Switch cabinets that stand outdoors or in unheated halls collect condensation when the air inside cools, and the water corrodes contacts and causes tracking. Panel builders need a small anti-condensation heater that keeps the air in such an enclosure above its dew point. It runs unattended for years, often switched by a separate hygrostat, and must stay safe if its air flow is blocked.

The fitter puts it on the cabinet's horizontal mounting rail by hand and may use a screwdriver to take it off. He leaves 50 mm of free air round it and wires live, neutral and earth to nearby terminals, which take 0.5 mm² ferrules to DIN 46228-4. A 2 A time-delay fuse in the cabinet protects the circuit. A failed heater is replaced whole.

The maker produces electrical cabinet fittings, 40,000 of these a year. It has no heat treatment, and its moulds have no side actions.

| Need | Target or limit |
| --- | --- |
| Supply | 120 to 240 V, AC or DC |
| Output in still air at 20 °C | 10 W |
| Switch-on current | 1.5 A at most |
| Cabinet air | -40 to +60 °C |
| Room along the rail | 30 mm |
| Room in front of the rail | 60 mm |
| Height, without the flexible lead | 75 mm |
| Mass | 120 g at most |
| Rail | EN 60715 TH 35, 35 ±0.3 mm; lips 1 mm thick on 7.5 mm depth, or 1.5 mm on 15 mm |
| Push to fit on the rail | 60 N at most |
| Lead | reaches 250 mm; bears a 30 N pull |
| Live parts | sealed to IP54 |
| Insulation to exposed metal | 1,500 V for 60 s; creepage 3 mm or more |
| Earth path | 0.1 ohm at most |

**Design reasoning**

**Ten watts at any voltage, with nobody watching**

The supply range settles the heat source. A fixed resistor sized for 10 W at 240 V gives only 2.5 W at 120 V, and it needs a thermal cut-out in case the air is blocked. A PTC ceramic chip does both jobs. Its resistance climbs steeply near 130 °C, so it settles where its power equals the heat carried away. I choose a bought chip of 24 x 10 x 2.5 mm with about 300 ohms cold. At switch-on that draws 240 / 300 = 0.8 A, or 1.1 A at the peak of the wave.

The chip delivers 10 W only if the heat leaves it easily. At 20 °C I have 110 K between air and chip to spend.

**Surface inside a small outline**

A plain block of 50 x 25 x 52 mm fits the room, but its four long sides have only about 78 cm². At an assumed 10 W/m²K, 10 W would raise it by 10 / (10 x 0.0078) = 128 K, which is more than I have. Solid aluminium of that size also weighs about 175 g.

So I open the block into two upright air ducts, one each side of a thick core. The ducts are 21.2 mm across, and 14.4 and 16.0 mm wide. Three short fins stand on the core in each, and the walls are serrated. About 600 mm² stays open for air. The surface, less label and clip and before counting serrations, is about 170 cm², so the rise is 10 / (10 x 0.017) = 59 K. The ducts run vertically when the heater hangs on a horizontal rail, and so act as chimneys.

This is one constant section, which suits extrusion in aluminium 6063. Fins 3.6 mm long keep the die's tongues short.

**Pressing the chip without screws**

The chip needs an electrode on each face, insulation, and firm contact with the core. Two screwed body halves would give that, but they add two joints along the full length that must be sealed. One extrusion leaves only its ends to close.

A closed slot must be loose to load and tight in use. I therefore put a V fold, 1.0 mm thick, above and below the centre chamber. The slot is extruded 4.35 mm wide. The pack and its spring slide in, and a press closes the slot to 3.75 mm. The folds are thinner than the duct walls and already bent, so they should yield first. I estimate 18 to 20 kN, still to be tested, with cheeks holding the broad faces straight.

Folds alone can't keep up the force, because any settling of the insulation would use up their small spring-back. A wave spring of 0.3 mm stainless 301 follows instead. It is 0.63 mm high when free and sits in a 0.35 mm gap, so it is deflected 0.28 mm. Taking each half as a beam 14 mm long, each crest gives about 53 N, or some 107 N in all. The bending stress is near 780 MPa, which spring-temper strip carries without heat treatment.

The electrodes are 0.3 mm brass, nickel plated and stamped to one shape for both poles. A PPS frame holds chip and plates in line. It is 2.9 mm thick against their 3.1 mm, so the pressure stays on the chip.

Three turns of 0.05 mm polyimide tape insulate the pack. With 5 W leaving each face, the film costs 5 x 0.00015 / (0.12 x 0.00024) = 26 K. Allowing about 15 K more for the spring and contacts, the chip sits near 20 + 59 + 41 = 120 °C. The tape runs 4 mm past live metal at each end.

**Earth, ends and cable**

An M2.5 screw with a serrated washer clamps a tinned brass lug in a counterbore, cut to bare metal after anodising. The screw head ends 0.25 mm below the body's end face, so a cap can cover it.

Only the chamber is closed; the ducts stay open. Two caps in flame-retardant glass-filled polyamide have hexagon pegs, 2.84 mm over the corners, which crush into 2.6 mm ports. That holds them while the silicone cures. Small pips keep the sealant 0.3 mm thick. Caps and frame are moulded in straight-opening tools.

The body runs near 80 °C in air at 20 °C, and near 60 + 70 x 59 / 100 = 101 °C in air at 60 °C with the chip at 130 °C, so the cable is silicone insulated: three 0.5 mm² cores, 5.7 mm over the sheath. A brass ring crimped on the sheath takes a pull against the floor of the cable cap's boss. That is 30 N on about 7 mm², or 4 MPa. Its hexagon pocket takes twist. The cap passes the pull to the body through its pegs, the sealant and about 1.2 ml of silicone potting, so the welds stay unloaded. The earth core has the most slack.

**Holding on to the rail**

A moulded foot would be under constant spring load on a body at 80 to 100 °C, and polyamide creeps there. I use one strip of spring-temper 301, 20 x 0.25 mm, fixed by one 4 mm blind rivet. It lies between two beads on the body, which stop it turning and carry the rail's face. Hook and catch lean over the lips and wedge the rail onto the beads, so one clip takes up the rail's tolerance. The catch's tab projects 5 mm past the body's end for a screwdriver.

The wall is thickened at the rivet, to 3.2 mm from the clip's seat to the duct. Its hole is drilled after anodising, so the clip is earthed too.

**Assembly**

1. Thread the sleeves on live and neutral. Weld these to the electrodes and the earth core to its lug.
2. Lay chip and electrodes in the frame, slide the sleeves over the welds, and tape the pack.
3. Slide pack and spring into the open body until the frame's nose is flush with the blind end. Press the body shut.
4. Screw down the earth lug. Crimp the ring, apply sealant and press on the cable cap.
5. With the cable down, inject potting through a port from the blind end. Seal and press in the blind cap, then cure.
6. Rivet on the clip, stick on the label and crimp the ferrules.
7. Test earth, insulation and cold resistance on every heater.

**Check against the brief**

- Supply, 120 to 240 V AC or DC: met by the chip's rating.
- Output, 10 W at 20 °C: to be tested. The heat sum leaves about 10 K below the chip's limit.
- Switch-on current, 1.5 A: 1.1 A peak by the sum, but a PTC chip's resistance dips before it climbs, so the true peak is higher; to be tested on chip samples.
- Air, -40 to +60 °C: to be tested. Output falls in warm air, as it should.
- Blocked air flow: to be tested. The chip limits itself near 130 °C and the body can't get hotter than the chip, but caps, seals and label must be proved at that heat.
- Years of switching by a hygrostat: not shown. Chip, contacts and seals have to be cycled hot and cold before release.
- Room: met, with 25 mm along the rail, 50 mm in front of it and 65.8 mm high over both caps.
- Mass, 120 g: met, at about 90 g.
- Rail: to be tested. On the widest rail I estimate 1,260 MPa in the clip, and the strip springs back from only about 1,330 MPa. This is the thinnest margin in the design, and it leaves out the strip's relaxation on a hot body. The clip's set and grip must be measured after long heat on that rail; if it sets, its thickness or bends must change.
- Push, 60 N: missed at the middle, where I estimate 63 N on a nominal rail and more on a wide or dry one. Pushed low on the front it takes about 23 N, or 41 N dry. So a target printed on the label's lower end marks that spot, and the instructions name it. Before release the push there must be measured on a wide, dry rail. The miss at the middle stays open: I have yet to ask the buyer whether a marked spot will do, and if not, the catch must be reshaped.
- Lead reach, 250 mm: met, at about 275 mm on the shortest core.
- Lead pull, 30 N: to be tested. The clip should hold at least 43 N on every rail.
- IP54 and 1,500 V: to be tested.
- Creepage, 3 mm: met, at 3.8 mm with the plates at the end of their 0.2 mm play.
- Earth, 0.1 ohm: the core adds about 0.01 ohm; the joints are to be tested.

The body is hot to touch, at 80 to 101 °C, and can burn a fitter's hand. The label therefore carries a hot-surface sign at its upper end, and the instructions say to switch the heater off and let it cool before touching it.

Two trade-offs remain. The heater can't break a fault current itself and relies on the cabinet's fuse. Nothing inside can be repaired.

design.py (build123d, millimetres) builds the pieces and their assembly, and ends with product, the parts list, where each made piece names the folder of its shop programs. Its other words: bodies: what moves as one, the first standing still; joins: how the copies of a body hold; after: joints that move first; flexible: thin and springy; springs: their two ends; order: each copy with the way it comes from, and how far; show: about six seconds of the product at work; stands: false if it is held, hung or bolted down; mounted: what a wall, door or bench holds; set: formed after fitting; along: threaded on before the wire is fixed; in_place: wound, tied or threaded where it sits; limbs: a latch, tab or flap that bends as part of its piece; yearly: how many are made in a year; spec: the ratings, loads, sizes and flows of such a product; tools: tool points with their payload; harnesses: wires and cables with their ends, holds and runs, cut to length; fills: oil, gas, sand, potting or vacuum in a vessel, not drawn.

FILE: design.py
"""PTC enclosure heater, 10 W, 120 to 240 V, for a 35 mm rail."""
from math import atan, cos, radians, sin, tan

from build123d import *


# Body
WIDTH, HEIGHT, LENGTH, CORNER_R = 50, 25, 52, 1.5
GROOVE_W, GROOVE_DEPTH, GROOVE_FIRST, GROOVE_PITCH, GROOVES = 1.2, 0.45, 8, 3.7, 5
SIDE_DEPTH, SIDE_GROOVES, RECESS_W = 0.3, (-10.1, -7.2, 7.2, 10.1), 9.6
SEAT_W, SEAT_DEPTH, BEAD_R = 20.4, 1.4, 0.6  # the clip lies sunk between two beads, on which the rail bears
RELIEF_W, RELIEF_DEPTH, RELIEF_PITCH, GUIDE = 4.8, 0.3, 5.6, 0.3  # a line along the seat centres the drill
DUCT_H, DUCT_R, CORE_X, LABEL_WALL_X, CLIP_WALL_X = 21.2, 1.2, 7.4, 23.4, 21.8
LAND_X, LAND_W, HOLE_D = 20.4, 9, 4.1  # the wall is thickened for the rivet
FIN_L, FIN_T, FIN_R, FIN_PITCH, LOBE_D, LOBE_PITCH = 3.6, 1.6, 0.8, 5.7, 1.1, 1.3
TOOTH, TOOTH_PITCH = 0.18, 0.7
V_DEPTH, V_ANGLE, V_R = 2.5, 30, 0.6
FOLD_T, PORT_D, PORT_X, NECK_W, NECK_Z = 1, 2.6, 2.85, 2.5, 6.8  # V folds that yield well before the duct walls, and four keyhole ports for the pegs
SPREAD = 0.3  # each half is extruded this far out, so that pack and spring slide in freely before the folds are pressed

# Heating pack
CHIP_L, CHIP_W, CHIP_T, CHIP_Y = 24, 10, 2.5, -9
FRAME_W, FRAME_T, FRAME_BAR, FRAME_NOSE, PLAY = 12, 2.9, 1.5, 5, 0.2  # the nose leads the film in, and ends flush with the body
PLATE_T, PLATE_R, TAB_W, TAB_OFFSET, TAB_END = 0.3, 0.5, 1.6, 2.2, 18
JOGGLE_X, JOGGLE, JOGGLE_R = 14, 1, 0.4
WRAP_L, WRAP_T, WRAP_R, WRAP_Y = 38, 0.15, 0.3, -6  # three turns of polyimide tape, 4 mm past live metal
SLEEVE_BORE, SLEEVE_WALL, SLEEVE_L, SLEEVE_Y = 2, 0.45, 7, 6
# The press flattens the wave spring; the folds give back WAVE_GAP, and it keeps about 110 N on the chip's contacts
WAVE_L, WAVE_W, WAVE_T, WAVE_PITCH, WAVE_RISE, WAVE_R, WAVE_GAP = 28, 11.5, 0.3, 15, 0.55, 40, 0.05
PLATE_X = CHIP_T / 2 + PLATE_T
PACK_T = 2 * (PLATE_X + WRAP_T)
SLOT_W, SLOT_H, SLOT_R = PACK_T + WAVE_T + WAVE_GAP, FRAME_W + 2 * (WRAP_T + PLAY), WRAP_R + WRAP_T
PACK_X = (PACK_T - SLOT_W) / 2
SLOPE = tan(radians(V_ANGLE))
FOLD_Z = HEIGHT / 2 - V_DEPTH - FOLD_T / cos(radians(V_ANGLE))
PORT_Z = FOLD_Z + PORT_X * SLOPE - PORT_D / 2 / cos(radians(V_ANGLE))

# Earth: a lug under an ISO 4762 screw and a serrated washer, sunk in the core's wall, on metal cut bare after anodising
EARTH_X, SINK_D, SINK_DEPTH, THREAD_DEPTH, DRILL_DEPTH = 4.1, 5.2, 3.5, 6.5, 8
SCREW_D, SCREW_PITCH, SCREW_L, HEAD_D, HEAD_H, KEY_AF = 2.5, 0.45, 6, 4.5, 2.5, 2
WASHER_D, WASHER_T, EYE_D, EYE_BORE = 4.8, 0.45, 5, 2.7
LUG_T, LUG_W, LUG_L, FOOT_W, FOOT_L = 0.3, 2.4, 9, 3, 6  # its foot takes the core's weld, clear of live and neutral
LUG_X, SINK_Y = SLOT_W / 2 - EARTH_X - 1.5 * LUG_T, LENGTH / 2 - SINK_DEPTH

# Caps and seals
CAP_W, CAP_T, CAP_R, BULGE_D, DRAFT = 10, 2.2, 0.6, 13, 1
BOSS_D, BOSS_L, BOSS_R, CABLE_CAP_DROP = 12.8, 11, 2, 0.5
EAR_D = 7.4  # covers the earth screw
SEAL_T, SEAL_LIP = 0.3, 0.3
PIP_D, PIP_X, PIP_Z = 1.2, 3.5, 4.8  # four pips keep the sealant's gap
PEG_D, PEG_L = PORT_D + 0.24, 8  # hexagons: their corners crush in the ports, and potting fills their flats
CABLE_D = 5.7  # three cores of 1.9 under 0.8 of sheath
ROOM_D, ROOM_L, ENTRY_D, LEAD_IN = 8.6, 8.8, CABLE_D + 0.1, 0.4
RING_AF, RING_BORE, RING_L, SHEATH_PAST = 6.4, 5.2, 4, 1.5  # crimped to a hexagon, which its pocket keeps from turning
CAP_Y = LENGTH / 2 + SEAL_T

# Rail clip for an EN 60715 TH 35 rail, 35 +-0.3 over lips 1 or 1.5 thick: hook and catch wedge the lips onto the beads, and lift off the seat as springs
CLIP_W, CLIP_T, CLIP_SPAN, CLIP_R = 20, 0.25, 35.6, 1
HOOK_H, HOOK_ANGLE = 3.6, 45
CATCH_H, CATCH_ANGLE, NOSE_R, CLIP_END, CATCH_SWING = 7.5, 62, 2.6, 31, 18  # the catch reaches 1 behind its lip, and a pull draws it shut
SEAT_X = WIDTH / 2 - SEAT_DEPTH

# Blind rivet, ISO 15977, 4 x 8
GRIP = SEAT_X + CLIP_T - LAND_X
BLIND_RIVET_D = 4  # body diameter
BLIND_RIVET_GRIP = GRIP  # clip and thickened wall
BLIND_RIVET_HEAD = 8.4  # head diameter
BLIND_RIVET_RIM = 0.59  # thickness of the head's rim, over the sheet
BLIND_RIVET_CROWN = 1.7  # height of the head over the sheet
BLIND_RIVET_SINK = 0.0  # depth of the 120 degree countersink, 0 for a dome head
BLIND_RIVET_BULB = 5.8  # diameter of the set blind end
BLIND_RIVET_MANDREL = 2.45  # mandrel diameter

LABEL_L, LABEL_W, LABEL_T, LABEL_R = 50, 9, 0.1, 2
INK_T, INK_W, SIGN_X, SIGN_R, PUSH_X, PUSH_D = 0.05, 0.5, -19, 4.6, 21, 6  # printed in black, the sign on a yellow ground

STRANDS_D, FERRULE_D, FERRULE_L, COLLAR_D, COLLAR_BORE, COLLAR_L, COLLAR_NOSE = 1, 1.3, 8, 3.1, 2.6, 6, 2
AXIS_Z = HEIGHT / 2
COIL = [(0, 42, AXIS_Z), (-1, 57, 13), (-2, 72, 19), (-2, 83, 30), (-2, 88, 43), (-2, 84, 55), (-4, 72, 62), (-8, 57, 63), (-12, 46, 57),
        (-15, 34, 43), (-15, 32, 28), (-12, 38, 14), (-7, 49, 6), (-1, 61, 6), (3, 71, 15), (4, 75, 25), (3, 77, 34), (0.5, 79, 43)]
CORES = {  # colour, stripped length, a point on its way, the ferrule's mouth and its direction
    "N": ("blue", 34, (-7, 82, 55), (-14, 82.5, 72), (-6.5, 1.5, 12)),
    "L": ("brown", 39, (-8, 87, 54), (-14, 91, 74), (-2, 2, 14)),
    "PE": ("green-yellow", 33, (-9.5, 82.5, 55), (-17, 85, 69), (-6, 1.5, 13)),
}
EARTH_BOW = (0, 20, 7.5)  # the earth core has the most slack, and would fail last
RIGHT, LEFT, BACK, FRONT, UP = (1, 0, 0), (-1, 0, 0), (0, 1, 0), (0, -1, 0), (0, 0, 1)


def v_notches(drop=0):
    with BuildSketch() as notches:
        with PolarLocations(HEIGHT / 2 - V_DEPTH - drop, 2, start_angle=90):
            Polygon((0, 0), (CAP_W * SLOPE, -CAP_W), (CAP_W * SLOPE, CAP_W), align=None)
        fillet(notches.vertices().filter_by(lambda v: abs(v.X) < V_R), V_R)
    return notches.sketch


def chamber():
    """A slot that closes round the pack, with a neck and two ports under each V fold."""
    mouth = PORT_X - PORT_D / 2 * sin(radians(V_ANGLE))
    shoulder = FOLD_Z + mouth * SLOPE
    with BuildSketch() as room:
        Polygon((0, 0), (NECK_W / 2, 0), (NECK_W / 2, NECK_Z), (mouth, 2 * PORT_Z - shoulder), (mouth, shoulder), (0, FOLD_Z), align=None)
        with Locations((PORT_X, PORT_Z)):
            Circle(PORT_D / 2)
        mirror(about=Plane.YZ)
        mirror(about=Plane.XZ)
        RectangleRounded(SLOT_W, SLOT_H, SLOT_R)
    return room.sketch


def duct(wall_x, thickened=False):
    """An air duct with three lobed fins on the core's side; walls and fins are serrated."""
    lobe_x, ramp = CORE_X + FIN_L - LOBE_D / 2, wall_x - LAND_X
    with BuildSketch() as air:
        with Locations(((wall_x + CORE_X) / 2, 0)):
            RectangleRounded(wall_x - CORE_X, DUCT_H, DUCT_R)
        with Locations((CORE_X, 0)), GridLocations(0, FIN_PITCH, 1, 3):
            Rectangle(FIN_L - LOBE_D / 4, FIN_T, align=(Align.MIN, Align.CENTER), mode=Mode.SUBTRACT)
        fillet([v for v in air.vertices().group_by(Axis.X)[0] if abs(v.Y) < FIN_PITCH + FIN_T], FIN_R)
        with Locations((lobe_x, 0)), GridLocations(0, FIN_PITCH, 1, 3), GridLocations(0, LOBE_PITCH, 1, 2):
            Circle(LOBE_D / 2, mode=Mode.SUBTRACT)
        if thickened:
            Polygon((wall_x, LAND_W / 2), (LAND_X, LAND_W / 2 - ramp), (LAND_X, ramp - LAND_W / 2), (wall_x, -LAND_W / 2), align=None, mode=Mode.SUBTRACT)
        walls = [(edge, int(edge.length / TOOTH_PITCH)) for edge in air.edges().filter_by(GeomType.LINE) if edge.length > FIN_T]
        with Locations(*[edge @ ((k + 0.5) / count) for edge, count in walls for k in range(count)]):
            RegularPolygon(TOOTH, 4)
    return air.sketch


def body_section():
    with BuildSketch() as section:
        RectangleRounded(WIDTH, HEIGHT, CORNER_R)
        add(v_notches(), mode=Mode.SUBTRACT)
        add(chamber(), mode=Mode.SUBTRACT)
        add(duct(CLIP_WALL_X, thickened=True), mode=Mode.SUBTRACT)
        add(duct(LABEL_WALL_X), rotation=180, mode=Mode.SUBTRACT)
        with Locations(*[(side * (GROOVE_FIRST + k * GROOVE_PITCH), 0) for side in (-1, 1) for k in range(GROOVES)]):
            with GridLocations(0, HEIGHT, 1, 2):
                SlotOverall(GROOVE_W, 2 * GROOVE_DEPTH, mode=Mode.SUBTRACT)
        with Locations((-WIDTH / 2, 0)):
            SlotOverall(RECESS_W, 2 * SIDE_DEPTH, rotation=90, mode=Mode.SUBTRACT)
            with Locations(*[(0, z) for z in SIDE_GROOVES]):
                SlotOverall(GROOVE_W, 2 * SIDE_DEPTH, rotation=90, mode=Mode.SUBTRACT)
        with Locations((SEAT_X, 0)):
            Rectangle(SEAT_DEPTH, SEAT_W, align=(Align.MIN, Align.CENTER), mode=Mode.SUBTRACT)
            with GridLocations(0, RELIEF_PITCH, 1, 3):
                SlotOverall(RELIEF_W, 2 * RELIEF_DEPTH, rotation=90, mode=Mode.SUBTRACT)
        with Locations((SEAT_X - RELIEF_DEPTH, 0)):
            RegularPolygon(GUIDE, 4, mode=Mode.SUBTRACT)
        fillet(section.vertices().group_by(Axis.X)[-1].sort_by(Axis.Y)[1:3], BEAD_R)
    return section.sketch


def make_body():
    """As pressed shut on the heating pack."""
    with BuildPart() as body:
        with BuildSketch(Plane.XZ):
            add(body_section())
        extrude(amount=LENGTH / 2, both=True)
        with Locations(Plane.YZ.offset(SEAT_X)):
            Hole(HOLE_D / 2, GRIP)
        with Locations(Plane((EARTH_X, LENGTH / 2, 0), z_dir=BACK)):
            CounterBoreHole(SCREW_D / 2, SINK_D / 2, SINK_DEPTH, SINK_DEPTH + THREAD_DEPTH)
            Hole((SCREW_D - SCREW_PITCH) / 2, SINK_DEPTH + DRILL_DEPTH)
    return body.part


def cap_outline(lip=0, drop=0, ear=False):
    with BuildSketch() as outline:
        Rectangle(CAP_W + 2 * lip, HEIGHT + V_DEPTH)
        add(v_notches(drop), mode=Mode.SUBTRACT)
        fillet(outline.vertices().filter_by(lambda v: abs(v.X) > V_R), CAP_R + lip)
        Circle(BULGE_D / 2 + lip)
        if ear:
            with Locations((EARTH_X, 0)):
                Circle(EAR_D / 2 + lip)
    return outline.sketch


def pips():
    with BuildSketch() as spots, GridLocations(2 * PIP_X, 2 * PIP_Z, 2, 2):
        Circle(PIP_D / 2)
    return spots.sketch


def cap_plate(drop=0, ear=False):
    with BuildPart() as cap:
        with BuildSketch():
            add(cap_outline(drop=drop, ear=ear))
        extrude(amount=CAP_T)
        draft(cap.faces().filter_by(Plane.XY, reverse=True), Plane.XY, DRAFT)
        fillet(cap.edges().group_by(Axis.Z)[-1], CAP_R / 2)
        extrude(pips(), amount=-SEAL_T)
        with BuildSketch(), GridLocations(2 * PORT_X, 2 * PORT_Z, 2, 2):
            RegularPolygon(PEG_D / 2, 6)
        extrude(amount=-PEG_L)
        chamfer(cap.edges().group_by(Axis.Z)[0], LEAD_IN)
    return cap.part


def make_blind_cap():
    return cap_plate()


def cable_room():
    """The hollow of the boss, the ring's pocket, and the cable's bore with its lead-in."""
    with BuildPart() as room:
        with BuildSketch():
            Circle(ROOM_D / 2)
        extrude(amount=ROOM_L - RING_L, taper=DRAFT)
        fillet(room.edges().group_by(Axis.Z)[-1], LEAD_IN)
        with BuildSketch(Plane.XY.offset(ROOM_L)):
            RegularPolygon((RING_AF + PLAY / 2) / 2, 6, major_radius=False)
        extrude(amount=-RING_L, taper=-DRAFT)
        with Locations((0, 0, ROOM_L)):
            Cone(ENTRY_D / 2 + PLAY / 2, ENTRY_D / 2, LEAD_IN, align=(Align.CENTER, Align.CENTER, Align.MIN))
        Cylinder(ENTRY_D / 2, BOSS_L, align=(Align.CENTER, Align.CENTER, Align.MIN))
    return room.part


def make_cable_cap():
    with BuildPart() as cap:
        add(cap_plate(CABLE_CAP_DROP, ear=True))
        with BuildSketch():
            Circle(BOSS_D / 2)
        extrude(amount=BOSS_L, taper=DRAFT)
        fillet(cap.edges().group_by(Axis.Z)[-1], BOSS_R)
        add(cable_room(), mode=Mode.SUBTRACT)
        chamfer(cap.edges().group_by(Axis.Z)[-1].sort_by(SortBy.RADIUS)[0], LEAD_IN)
    return cap.part


def make_end_seal(ear=False):
    """The sealant between cap and body, as cured."""
    with BuildPart() as seal:
        with BuildSketch():
            add(cap_outline(SEAL_LIP, ear=ear))
            add([chamber(), pips()], mode=Mode.SUBTRACT)
            if ear:
                with Locations((EARTH_X, 0)):
                    Circle(SINK_D / 2, mode=Mode.SUBTRACT)
        extrude(amount=SEAL_T)
    return seal.part


def make_cable_end_seal():
    return make_end_seal(ear=True)


def strip(corners, radii, thickness):
    """The edge of a bent strip, from the corners of its middle line and the inside radii."""
    with BuildSketch() as edge:
        with BuildLine():
            FilletPolyline(*corners, radius=[r + thickness / 2 for r in radii])
        trace(line_width=thickness)
    return edge.sketch


def clip_line():
    """Hook tip, hook root, catch root, nose and tab end."""
    z, flat, r = CLIP_T / 2, CLIP_SPAN / 2 - CLIP_R, CLIP_R + CLIP_T / 2
    hook, catch = -flat - r / tan(radians(HOOK_ANGLE / 2)), flat + r / tan(radians(CATCH_ANGLE / 2))
    tip = (hook + (HOOK_H - z) / tan(radians(HOOK_ANGLE)), HOOK_H)
    nose = (catch - (CATCH_H - CLIP_T) / tan(radians(CATCH_ANGLE)), CATCH_H - z)
    return [tip, (hook, z), (catch, z), nose, (CLIP_END, CATCH_H - z)], (CLIP_R, CLIP_R, NOSE_R)


def make_rail_clip():
    with BuildPart() as clip:
        with BuildSketch(Plane.XZ):
            add(strip(*clip_line(), CLIP_T))
        extrude(amount=CLIP_W / 2, both=True)
        Hole(HOLE_D / 2)
    return clip.part


def tab_line():
    """The tab steps in toward the middle of the pack, where its core is welded on."""
    z = PLATE_T / 2
    return [(0, z), (JOGGLE_X, z), (JOGGLE_X + JOGGLE, z + JOGGLE), (TAB_END, z + JOGGLE)], (JOGGLE_R, JOGGLE_R)


def make_electrode():
    with BuildPart() as electrode:
        with BuildSketch():
            RectangleRounded(CHIP_L, CHIP_W, PLATE_R)
        extrude(amount=PLATE_T)
        with BuildSketch(Plane.XZ.offset(-TAB_OFFSET)):
            add(strip(*tab_line(), PLATE_T))
        extrude(amount=TAB_W / 2, both=True)
    return electrode.part


def wave_line():
    """Two crests lie on the pack, at z = 0; the middle and both ends bear on the chamber's wall."""
    sag = WAVE_R * (1 / cos(atan(2 * WAVE_RISE / WAVE_PITCH)) - 1)
    crest, trough = WAVE_T / 2 - sag, WAVE_T / 2 - sag + WAVE_RISE
    return [(-WAVE_L / 2, trough - sag), (-WAVE_PITCH / 2, crest), (0, trough), (WAVE_PITCH / 2, crest), (WAVE_L / 2, trough - sag)], (WAVE_R,) * 3


def make_wave_spring():
    """Drawn free, so its waves stand in the wall by their preload. It is wider than the plates, so no edge bears on the film."""
    with BuildPart() as spring:
        with BuildSketch(Plane.XZ):
            add(strip(*wave_line(), WAVE_T))
        extrude(amount=WAVE_W / 2, both=True)
    return spring.part


def make_ptc_chip():
    with BuildPart() as chip:
        Box(CHIP_T, CHIP_L, CHIP_W)
    return chip.part


def make_locating_frame():
    """Takes chip and plates, and is thinner than they are, so that they bear the pressure."""
    nose, back = -CHIP_L / 2 - FRAME_NOSE, CHIP_L / 2 + FRAME_BAR
    with BuildPart() as frame:
        with Locations(((nose + back) / 2, 0)):
            Box(back - nose, FRAME_W, FRAME_T)
        fillet(frame.edges().filter_by(Axis.X), WRAP_R)
        chamfer(frame.faces().sort_by(Axis.X)[0].edges(), PLAY)
        Box(CHIP_L + 2 * PLAY, CHIP_W + 2 * PLAY, FRAME_T, mode=Mode.SUBTRACT)
        with Locations((nose + FRAME_NOSE / 2, 0)):
            Box(FRAME_NOSE - 2 * FRAME_BAR, CHIP_W - FRAME_BAR, FRAME_T, mode=Mode.SUBTRACT)  # the nose is cored out
        with Locations(*[(back, side * TAB_OFFSET, -side * FRAME_T / 2) for side in (-1, 1)]):
            Box(2 * FRAME_BAR, TAB_W + 4 * PLAY, FRAME_T - CHIP_T + 2 * PLAY, mode=Mode.SUBTRACT)  # a notch for each tab
    return frame.part


def make_insulating_wrap():
    with BuildPart() as wrap:
        with BuildSketch():
            RectangleRounded(PACK_T, FRAME_W + 2 * WRAP_T, SLOT_R)
            RectangleRounded(2 * PLATE_X, FRAME_W, WRAP_R, mode=Mode.SUBTRACT)
        extrude(amount=WRAP_L / 2, both=True)
    return wrap.part


def tube(outside, bore, length):
    with BuildPart() as piece:
        with BuildSketch():
            Circle(outside / 2)
            Circle(bore / 2, mode=Mode.SUBTRACT)
        extrude(amount=length)
    return piece.part


def make_joint_sleeve():
    return tube(SLEEVE_BORE + 2 * SLEEVE_WALL, SLEEVE_BORE, SLEEVE_L)


def make_strain_ring():
    """As crimped on the sheath, with bell mouths; a pull on the cable draws it against the floor of the boss."""
    with BuildPart() as ring:
        with BuildSketch():
            RegularPolygon(RING_AF / 2, 6, major_radius=False)
            Circle(RING_BORE / 2, mode=Mode.SUBTRACT)
        extrude(amount=RING_L)
        fillet(ring.edges().filter_by(GeomType.CIRCLE), (CABLE_D - RING_BORE) / 2)
    return ring.part


def lug_line():
    """From the eye over the edge of the slot, and down into it."""
    return [(0, LUG_T / 2), (LUG_X, LUG_T / 2), (LUG_X, -LUG_L)], (LUG_T,)


def make_earth_lug():
    with BuildPart() as lug:
        with BuildSketch(Plane.XZ):
            add(strip(*lug_line(), LUG_T))
        extrude(amount=LUG_W / 2, both=True)
        with BuildSketch(Plane.YZ.offset(LUG_X)), Locations((0, -LUG_L)):
            RectangleRounded(FOOT_L, FOOT_W, PLATE_R, align=Align.MIN)
        extrude(amount=LUG_T / 2, both=True)
        with BuildSketch():
            Circle(EYE_D / 2)
            split(bisect_by=Plane.YZ.offset(LUG_X + 1.5 * LUG_T))
        extrude(amount=LUG_T)
        Hole(EYE_BORE / 2)
    return lug.part


def make_lock_washer():
    return tube(WASHER_D, EYE_BORE, WASHER_T)


def make_earth_screw():
    with BuildPart() as screw:
        Cylinder(HEAD_D / 2, HEAD_H, align=(Align.CENTER, Align.CENTER, Align.MIN))
        Cylinder(SCREW_D / 2, SCREW_L, align=(Align.CENTER, Align.CENTER, Align.MAX))
        with BuildSketch(Plane.XY.offset(HEAD_H)):
            RegularPolygon(KEY_AF / 2, 6, major_radius=False)
        extrude(amount=-HEAD_H / 2, mode=Mode.SUBTRACT)
    return screw.part


def label_print():
    """A hot-surface sign, upright on the rail, and a target for the fitter's push, at the catch's end."""
    with BuildSketch() as ink:
        with Locations((SIGN_X, 0)):
            for size, mode in ((SIGN_R, Mode.ADD), (SIGN_R - 2 * INK_W, Mode.SUBTRACT)):
                side = size * sin(radians(60))
                Polygon((-size, 0), (size / 2, -side), (size / 2, side), align=None, mode=mode)
        with Locations((SIGN_X + 1.2, 0)):
            Rectangle(INK_W, 3.2)
        add([strip([(SIGN_X + 0.5 - k / 2, y + 0.2 * (-1) ** k) for k in range(4)], (0.1, 0.1), 0.3) for y in (-0.9, 0, 0.9)])  # rising heat
        with Locations((PUSH_X, 0)):
            Circle(PUSH_D / 2)
            Circle(PUSH_D / 2 - INK_W, mode=Mode.SUBTRACT)
            Circle(2 * INK_W)
    return ink.sketch


def make_label():
    with BuildPart() as label:
        with BuildSketch():
            RectangleRounded(LABEL_L, LABEL_W, LABEL_R)
        extrude(amount=LABEL_T)
        with BuildSketch(Plane.XY.offset(LABEL_T)):
            add(label_print())
        extrude(amount=INK_T, both=True)
    return label.part


def make_blind_rivet_body():
    bore, back = BLIND_RIVET_MANDREL / 2, -BLIND_RIVET_GRIP
    with BuildPart() as body:
        with BuildSketch(Plane.XZ):
            with BuildLine():
                Polyline((BLIND_RIVET_HEAD / 2, BLIND_RIVET_RIM), (BLIND_RIVET_HEAD / 2, 0), (BLIND_RIVET_D / 2, -BLIND_RIVET_SINK), (BLIND_RIVET_D / 2, back))
                Spline((BLIND_RIVET_D / 2, back), (BLIND_RIVET_BULB / 2, back - 0.4 * BLIND_RIVET_D), (0.54 * BLIND_RIVET_D, back - BLIND_RIVET_D), tangents=((1, 0), (-0.2, -1)))  # swollen by the mandrel
                Polyline((0.54 * BLIND_RIVET_D, back - BLIND_RIVET_D), (bore, back - BLIND_RIVET_D), (bore, BLIND_RIVET_CROWN))
                ThreePointArc((bore, BLIND_RIVET_CROWN), (0.32 * BLIND_RIVET_HEAD, BLIND_RIVET_RIM + 0.72 * (BLIND_RIVET_CROWN - BLIND_RIVET_RIM)), (BLIND_RIVET_HEAD / 2, BLIND_RIVET_RIM))
            make_face()
        revolve(axis=Axis.Z)
    return body.part


def make_blind_rivet_mandrel():
    top, tail = 0.3 * BLIND_RIVET_CROWN, -BLIND_RIVET_GRIP - BLIND_RIVET_D
    with BuildPart() as mandrel:
        with Locations((0, 0, (top + tail) / 2)):
            Cylinder(BLIND_RIVET_MANDREL / 2, top - tail)  # broken off inside the head
        with Locations((0, 0, tail - 0.2 * BLIND_RIVET_D)):
            Cylinder(0.46 * BLIND_RIVET_D, 0.4 * BLIND_RIVET_D)
        fillet(mandrel.edges().group_by(Axis.Z)[0], 0.25 * BLIND_RIVET_D)
    return mandrel.part


def make_ferrule_collar():
    neck = COLLAR_L - COLLAR_NOSE
    with BuildPart() as collar:
        with BuildSketch(Plane.XZ):
            Polygon((COLLAR_BORE / 2, 0), (COLLAR_D / 2, 0), (COLLAR_D / 2, neck + 0.5), (FERRULE_D / 2 + 0.2, COLLAR_L),
                    (FERRULE_D / 2, COLLAR_L), (FERRULE_D / 2, neck), (COLLAR_BORE / 2, neck), align=None)
        revolve(axis=Axis.Z)
    return collar.part


def make_ferrule_barrel():
    with BuildPart() as barrel:
        with Locations((0, 0, COLLAR_L - COLLAR_NOSE)):
            add(tube(FERRULE_D, STRANDS_D, FERRULE_L + COLLAR_NOSE))
        with Locations(*[(0, 0, COLLAR_L + k * FERRULE_L / 5) for k in range(1, 5)]):
            Torus(FERRULE_D / 2 + 0.14, 0.2, mode=Mode.SUBTRACT)  # crimp marks
    return barrel.part


def place(x, y, z, z_dir, x_dir=RIGHT):
    """A place measured from the middle of the body."""
    return Location(Plane((x, y, AXIS_Z + z), x_dir, z_dir))


if __name__ == "__main__":
    electrode, sleeve = make_electrode(), make_joint_sleeve()
    collar, barrel = make_ferrule_collar(), make_ferrule_barrel()
    core_ends = [Location(Plane(mouth, z_dir=way)) for *_, mouth, way in CORES.values()]
    assembly = Compound(children=[
        place(0, 0, 0, UP) * make_body(),  # Body-1
        place(0, -CAP_Y, 0, FRONT) * make_blind_cap(),  # Blind cap-1
        place(0, CAP_Y, 0, BACK) * make_cable_cap(),  # Cable cap-1
        place(0, -LENGTH / 2, 0, FRONT) * make_end_seal(),  # End seal-1
        place(0, LENGTH / 2, 0, BACK) * make_cable_end_seal(),  # Cable end seal-1
        place(SEAT_X, 0, 0, RIGHT, BACK) * make_rail_clip(),  # Rail clip-1
        place(SEAT_X + CLIP_T, 0, 0, RIGHT, BACK) * make_blind_rivet_body(),  # Rivet body-1
        place(SEAT_X + CLIP_T, 0, 0, RIGHT, BACK) * make_blind_rivet_mandrel(),  # Rivet mandrel-1
        place(SIDE_DEPTH - WIDTH / 2, 0, 0, LEFT, BACK) * make_label(),  # Label-1
        place(PACK_X, CHIP_Y, 0, UP) * make_ptc_chip(),  # PTC chip-1
        *[place(PACK_X - way[0] * PLATE_X, CHIP_Y, 0, way, BACK) * electrode for way in (RIGHT, LEFT)],  # Electrode
        place(PACK_X, CHIP_Y, 0, RIGHT, BACK) * make_locating_frame(),  # Locating frame-1
        place(PACK_X, WRAP_Y, 0, BACK) * make_insulating_wrap(),  # Insulating wrap-1
        *[place(PACK_X, SLEEVE_Y, z, BACK) * sleeve for z in (TAB_OFFSET, -TAB_OFFSET)],  # Joint sleeve
        place(PACK_X + PACK_T / 2, CHIP_Y, 0, RIGHT, BACK) * make_wave_spring(),  # Wave spring-1
        place(EARTH_X, SINK_Y, 0, BACK) * make_earth_lug(),  # Earth lug-1
        place(EARTH_X, SINK_Y + LUG_T, 0, BACK) * make_lock_washer(),  # Lock washer-1
        place(EARTH_X, SINK_Y + LUG_T + WASHER_T, 0, BACK) * make_earth_screw(),  # Earth screw-1
        place(0, CAP_Y + ROOM_L, 0, FRONT) * make_strain_ring(),  # Strain ring-1
        *[end * collar for end in core_ends],  # Ferrule collar
        *[end * barrel for end in core_ends],  # Ferrule barrel
    ])

RIVET = "blind rivet 4 x 8, dome, aluminium, grip 3 to 5"
FERRULE = "insulated wire ferrule DIN 46228-4 0.5 x 8"
VOLTS, WATTS, AMPS = 230, 10, {"L": 0.1, "N": 0.1, "PE": 0}
WELD_Y, RING_Y = CHIP_Y + JOGGLE_X + JOGGLE, CAP_Y + ROOM_L - RING_L / 2
FOOT = (EARTH_X + LUG_X - 1, SINK_Y - LUG_L + FOOT_W / 2, AXIS_Z - FOOT_L + 1)
coil = Spline(*COIL)

product = {
    "name": "PTC enclosure heater 10 W",
    "yearly": 40000,
    "pieces": {
        "Body": {"folder": "body", "material": "aluminium 6063-T6", "finish": "anodised aluminium", "set": True},
        "Blind cap": {"folder": "blind_cap", "material": "PA6-GF30 V0", "finish": "black plastic"},
        "Cable cap": {"folder": "cable_cap", "material": "PA6-GF30 V0", "finish": "black plastic"},
        "End seal": {"folder": "end_seal", "material": "silicone", "finish": "#a9aeb0 plastic"},
        "Cable end seal": {"folder": "cable_end_seal", "material": "silicone", "finish": "#a9aeb0 plastic"},
        "Rail clip": {"folder": "rail_clip", "material": "stainless spring steel 301", "finish": "stainless steel", "flexible": True},
        "Label": {"folder": "label", "material": "polyester film", "finish": "#d0d3d4 plastic"},
        "Electrode": {"folder": "electrode", "material": "brass C260", "finish": "nickel"},
        "Wave spring": {"folder": "wave_spring", "material": "stainless spring steel 301", "finish": "stainless steel", "flexible": True},
        "Locating frame": {"folder": "locating_frame", "material": "PPS-GF40", "finish": "#a89070 plastic"},
        "Insulating wrap": {"folder": "insulating_wrap", "material": "insulation winding", "finish": "#c8781e plastic"},  # polyimide tape
        "Earth lug": {"folder": "earth_lug", "material": "brass C260", "finish": "tin"},
        "Earth screw": {"bought": "ISO4762 M2.5x6", "finish": "zinc steel"},
        "Lock washer": {"bought": "serrated lock washer M2.5, 4.8 x 2.7 x 0.45", "material": "spring steel", "finish": "zinc steel", "grams": 0.04},
        "PTC chip": {"bought": "PTC heating chip 24 x 10 x 2.5, 120-240 V 10 W, self-regulating", "material": "barium titanate ceramic", "finish": "grey ceramic", "grams": 3.4},
        "Joint sleeve": {"bought": "silicone glass sleeving 2 x 7", "material": "silicone", "finish": "white rubber", "grams": 0.03},
        "Strain ring": {"bought": "crimp sleeve, bore 6 x 4 long", "material": "brass C260", "finish": "brass", "grams": 0.4},
        "Rivet body": {"bought": RIVET, "material": "aluminium AlMg3.5", "finish": "aluminium", "grams": 0.33, "set": True},
        "Rivet mandrel": {"bought": RIVET, "material": "mild steel", "finish": "zinc steel", "grams": 0.37},
        "Ferrule collar": {"bought": FERRULE, "material": "PP", "finish": "white plastic", "grams": 0.02},
        "Ferrule barrel": {"bought": FERRULE, "material": "copper", "finish": "tin", "grams": 0.06},
    },
    "bodies": {"heater": ["Body-1"]},
    "joins": [
        ["Insulating wrap-1", "Locating frame-1", "glue"],  # by the tape's own silicone adhesive
        ["Insulating wrap-1", "Body-1", "crimp"],  # the body is pressed shut on pack and spring
        ["Blind cap-1", "Body-1", "press"], ["Cable cap-1", "Body-1", "press"],
        ["End seal-1", "Body-1", "glue"], ["Cable end seal-1", "Body-1", "glue"],
        ["Blind cap-1", "Body-1", "glue"], ["Cable cap-1", "Body-1", "glue"],  # by the sealant, and the cable cap by the potting too
        ["Label-1", "Body-1", "glue"],
        ["Rivet mandrel-1", "Rivet body-1", "crimp"],  # setting swages the rivet round the stub of its mandrel
        *[[f"Ferrule barrel-{n}", f"Ferrule collar-{n}", "press"] for n in (1, 2, 3)],
    ],
    "springs": [{"copy": "Wave spring-1", "from": ["heater", [SLOT_W / 2, CHIP_Y - WAVE_L / 2, AXIS_Z]], "to": ["heater", [SLOT_W / 2, CHIP_Y + WAVE_L / 2, AXIS_Z]]}],
    "limbs": [{"name": "catch", "of": "Rail clip-1", "box": [[CLIP_SPAN / 2 - NOSE_R, -CLIP_W, CLIP_T + CLIP_R], [CLIP_END + 1, CLIP_W, CATCH_H + 1]],
               "at": [SEAT_X + CLIP_T + CLIP_R, (CLIP_SPAN + CLIP_T) / 2, AXIS_Z], "axis": UP, "range": [0, CATCH_SWING]}],
    "harnesses": [{
        "name": "Supply cable", "after": "Electrode-2",
        "ends": {
            "pack L": {"on": "Electrode-1", "by": "weld", "at": [PACK_X, WELD_Y, AXIS_Z + TAB_OFFSET], "out": BACK},
            "pack N": {"on": "Electrode-2", "by": "weld", "at": [PACK_X, WELD_Y, AXIS_Z - TAB_OFFSET], "out": BACK},
            "pack PE": {"on": "Earth lug-1", "by": "weld", "at": FOOT, "out": (0, 5, -1), "after": "Earth lug-1"},
            **{f"mains {net}": {"on": f"Ferrule barrel-{n}", "drawn": f"Ferrule collar-{n}", "by": "ferrule", "at": mouth, "out": -Vector(way)}
               for n, (net, (*_, mouth, way)) in enumerate(CORES.items(), 1)},
        },
        "holds": {"sheath start": {"at": [0, RING_Y - RING_L / 2 - SHEATH_PAST, AXIS_Z], "along": BACK},
                  "ring": {"by": "Strain ring-1", "at": [0, RING_Y, AXIS_Z], "along": BACK}, "sheath end": {"at": COIL[-1], "along": coil % 1}},
        "runs": [
            ["pack L", 24, "sheath start"], ["pack N", 24, "sheath start"], ["pack PE", 16.5, EARTH_BOW, "sheath start"],
            {"via": ["sheath start", RING_L / 2 + SHEATH_PAST, "ring", 248, *[coil @ (k / 60) for k in range(60)], "sheath end"], "cover": f"sleeve {CABLE_D - 1:g}", "dressed": True},
            *[["sheath end", length, point, f"mains {net}"] for net, (_, length, point, *_) in CORES.items()],
        ],
        "wires": [[net, f"mains {net}.1", f"pack {net}.1", f"0.5 mm2 silicone 600 V {colour}", AMPS[net]] for net, (colour, *_) in CORES.items()],
    }],
    "order": [
        {"put": ["Locating frame-1"]},
        {"put": ["Electrode-1"], "from": LEFT, "travel": 10},
        {"put": ["PTC chip-1"], "from": RIGHT, "travel": 10},
        {"put": ["Electrode-2"], "from": RIGHT, "travel": 10},
        {"put": ["Joint sleeve-1", "Joint sleeve-2"], "from": BACK, "travel": 10},  # threaded on their cores before welding, and now slid over the welds
        {"put": ["Insulating wrap-1"], "in_place": "wound"},
        {"put": ["Wave spring-1"], "from": RIGHT, "travel": 10},
        {"put": ["Body-1"], "from": FRONT, "travel": 55},  # it goes on open, and is pressed shut
        {"put": ["Earth lug-1"], "from": BACK, "travel": 15},  # it follows the pack in, on its core
        {"put": ["Lock washer-1"], "from": BACK, "travel": 10},
        {"put": ["Earth screw-1"], "from": BACK, "travel": 15},
        {"put": ["Strain ring-1"], "from": BACK, "travel": 10},  # ring and cap come along the cable from its free end; the ring is crimped in place
        {"put": ["Cable end seal-1"], "in_place": "poured"},
        {"put": ["Cable cap-1"], "from": BACK, "travel": 15},  # then, cable down, the potting is injected through a port from the open blind end
        {"put": ["End seal-1"], "in_place": "poured"},
        {"put": ["Blind cap-1"], "from": FRONT, "travel": 10},
        {"put": ["Rail clip-1"], "from": RIGHT, "travel": 10},
        {"put": ["Rivet body-1", "Rivet mandrel-1"], "from": RIGHT, "travel": 15},
        {"put": ["Label-1"], "from": LEFT, "travel": 5},
        *[{"put": [f"Ferrule collar-{n}", f"Ferrule barrel-{n}"], "from": way, "travel": 15} for n, (*_, way) in enumerate(CORES.values(), 1)],
    ],
    "show": [{"move": {"catch": CATCH_SWING}, "seconds": 2}, {"move": {"catch": 0}, "seconds": 0.5},
             {"move": {"catch": CATCH_SWING}, "seconds": 2}, {"move": {"catch": 0}, "seconds": 1.5}],
    # The potting fills the boss and 15 mm of the chamber: it seals the entry, beds ring, cores and earth screw, and bonds the cap in shear
    "fills": [{"in": "Body-1", "of": "silicone potting", "litres": 0.0012}],
    "stands": False,
    "mounted": ["Rail clip-1"],
    # The chip limits its own temperature; the fuse is the cabinet's, 2 A time-delay
    "spec": {"volts": VOLTS, "watts": WATTS, "amps": round(WATTS / VOLTS, 3), "hz": 50, "ip": 54, "grams": 90, "hot": {"PTC chip-1": 130},
             "mates": [["Rail clip-1", "DIN foot", [WIDTH / 2, 0, AXIS_Z], RIGHT]],
             "swap": {"pull": LEFT, "grip": "Body-1", "release": "catch", "live": False, "tools": True},
             "loads": [{"on": "Strain ring-1", "newtons": 30, "way": BACK}]},
}
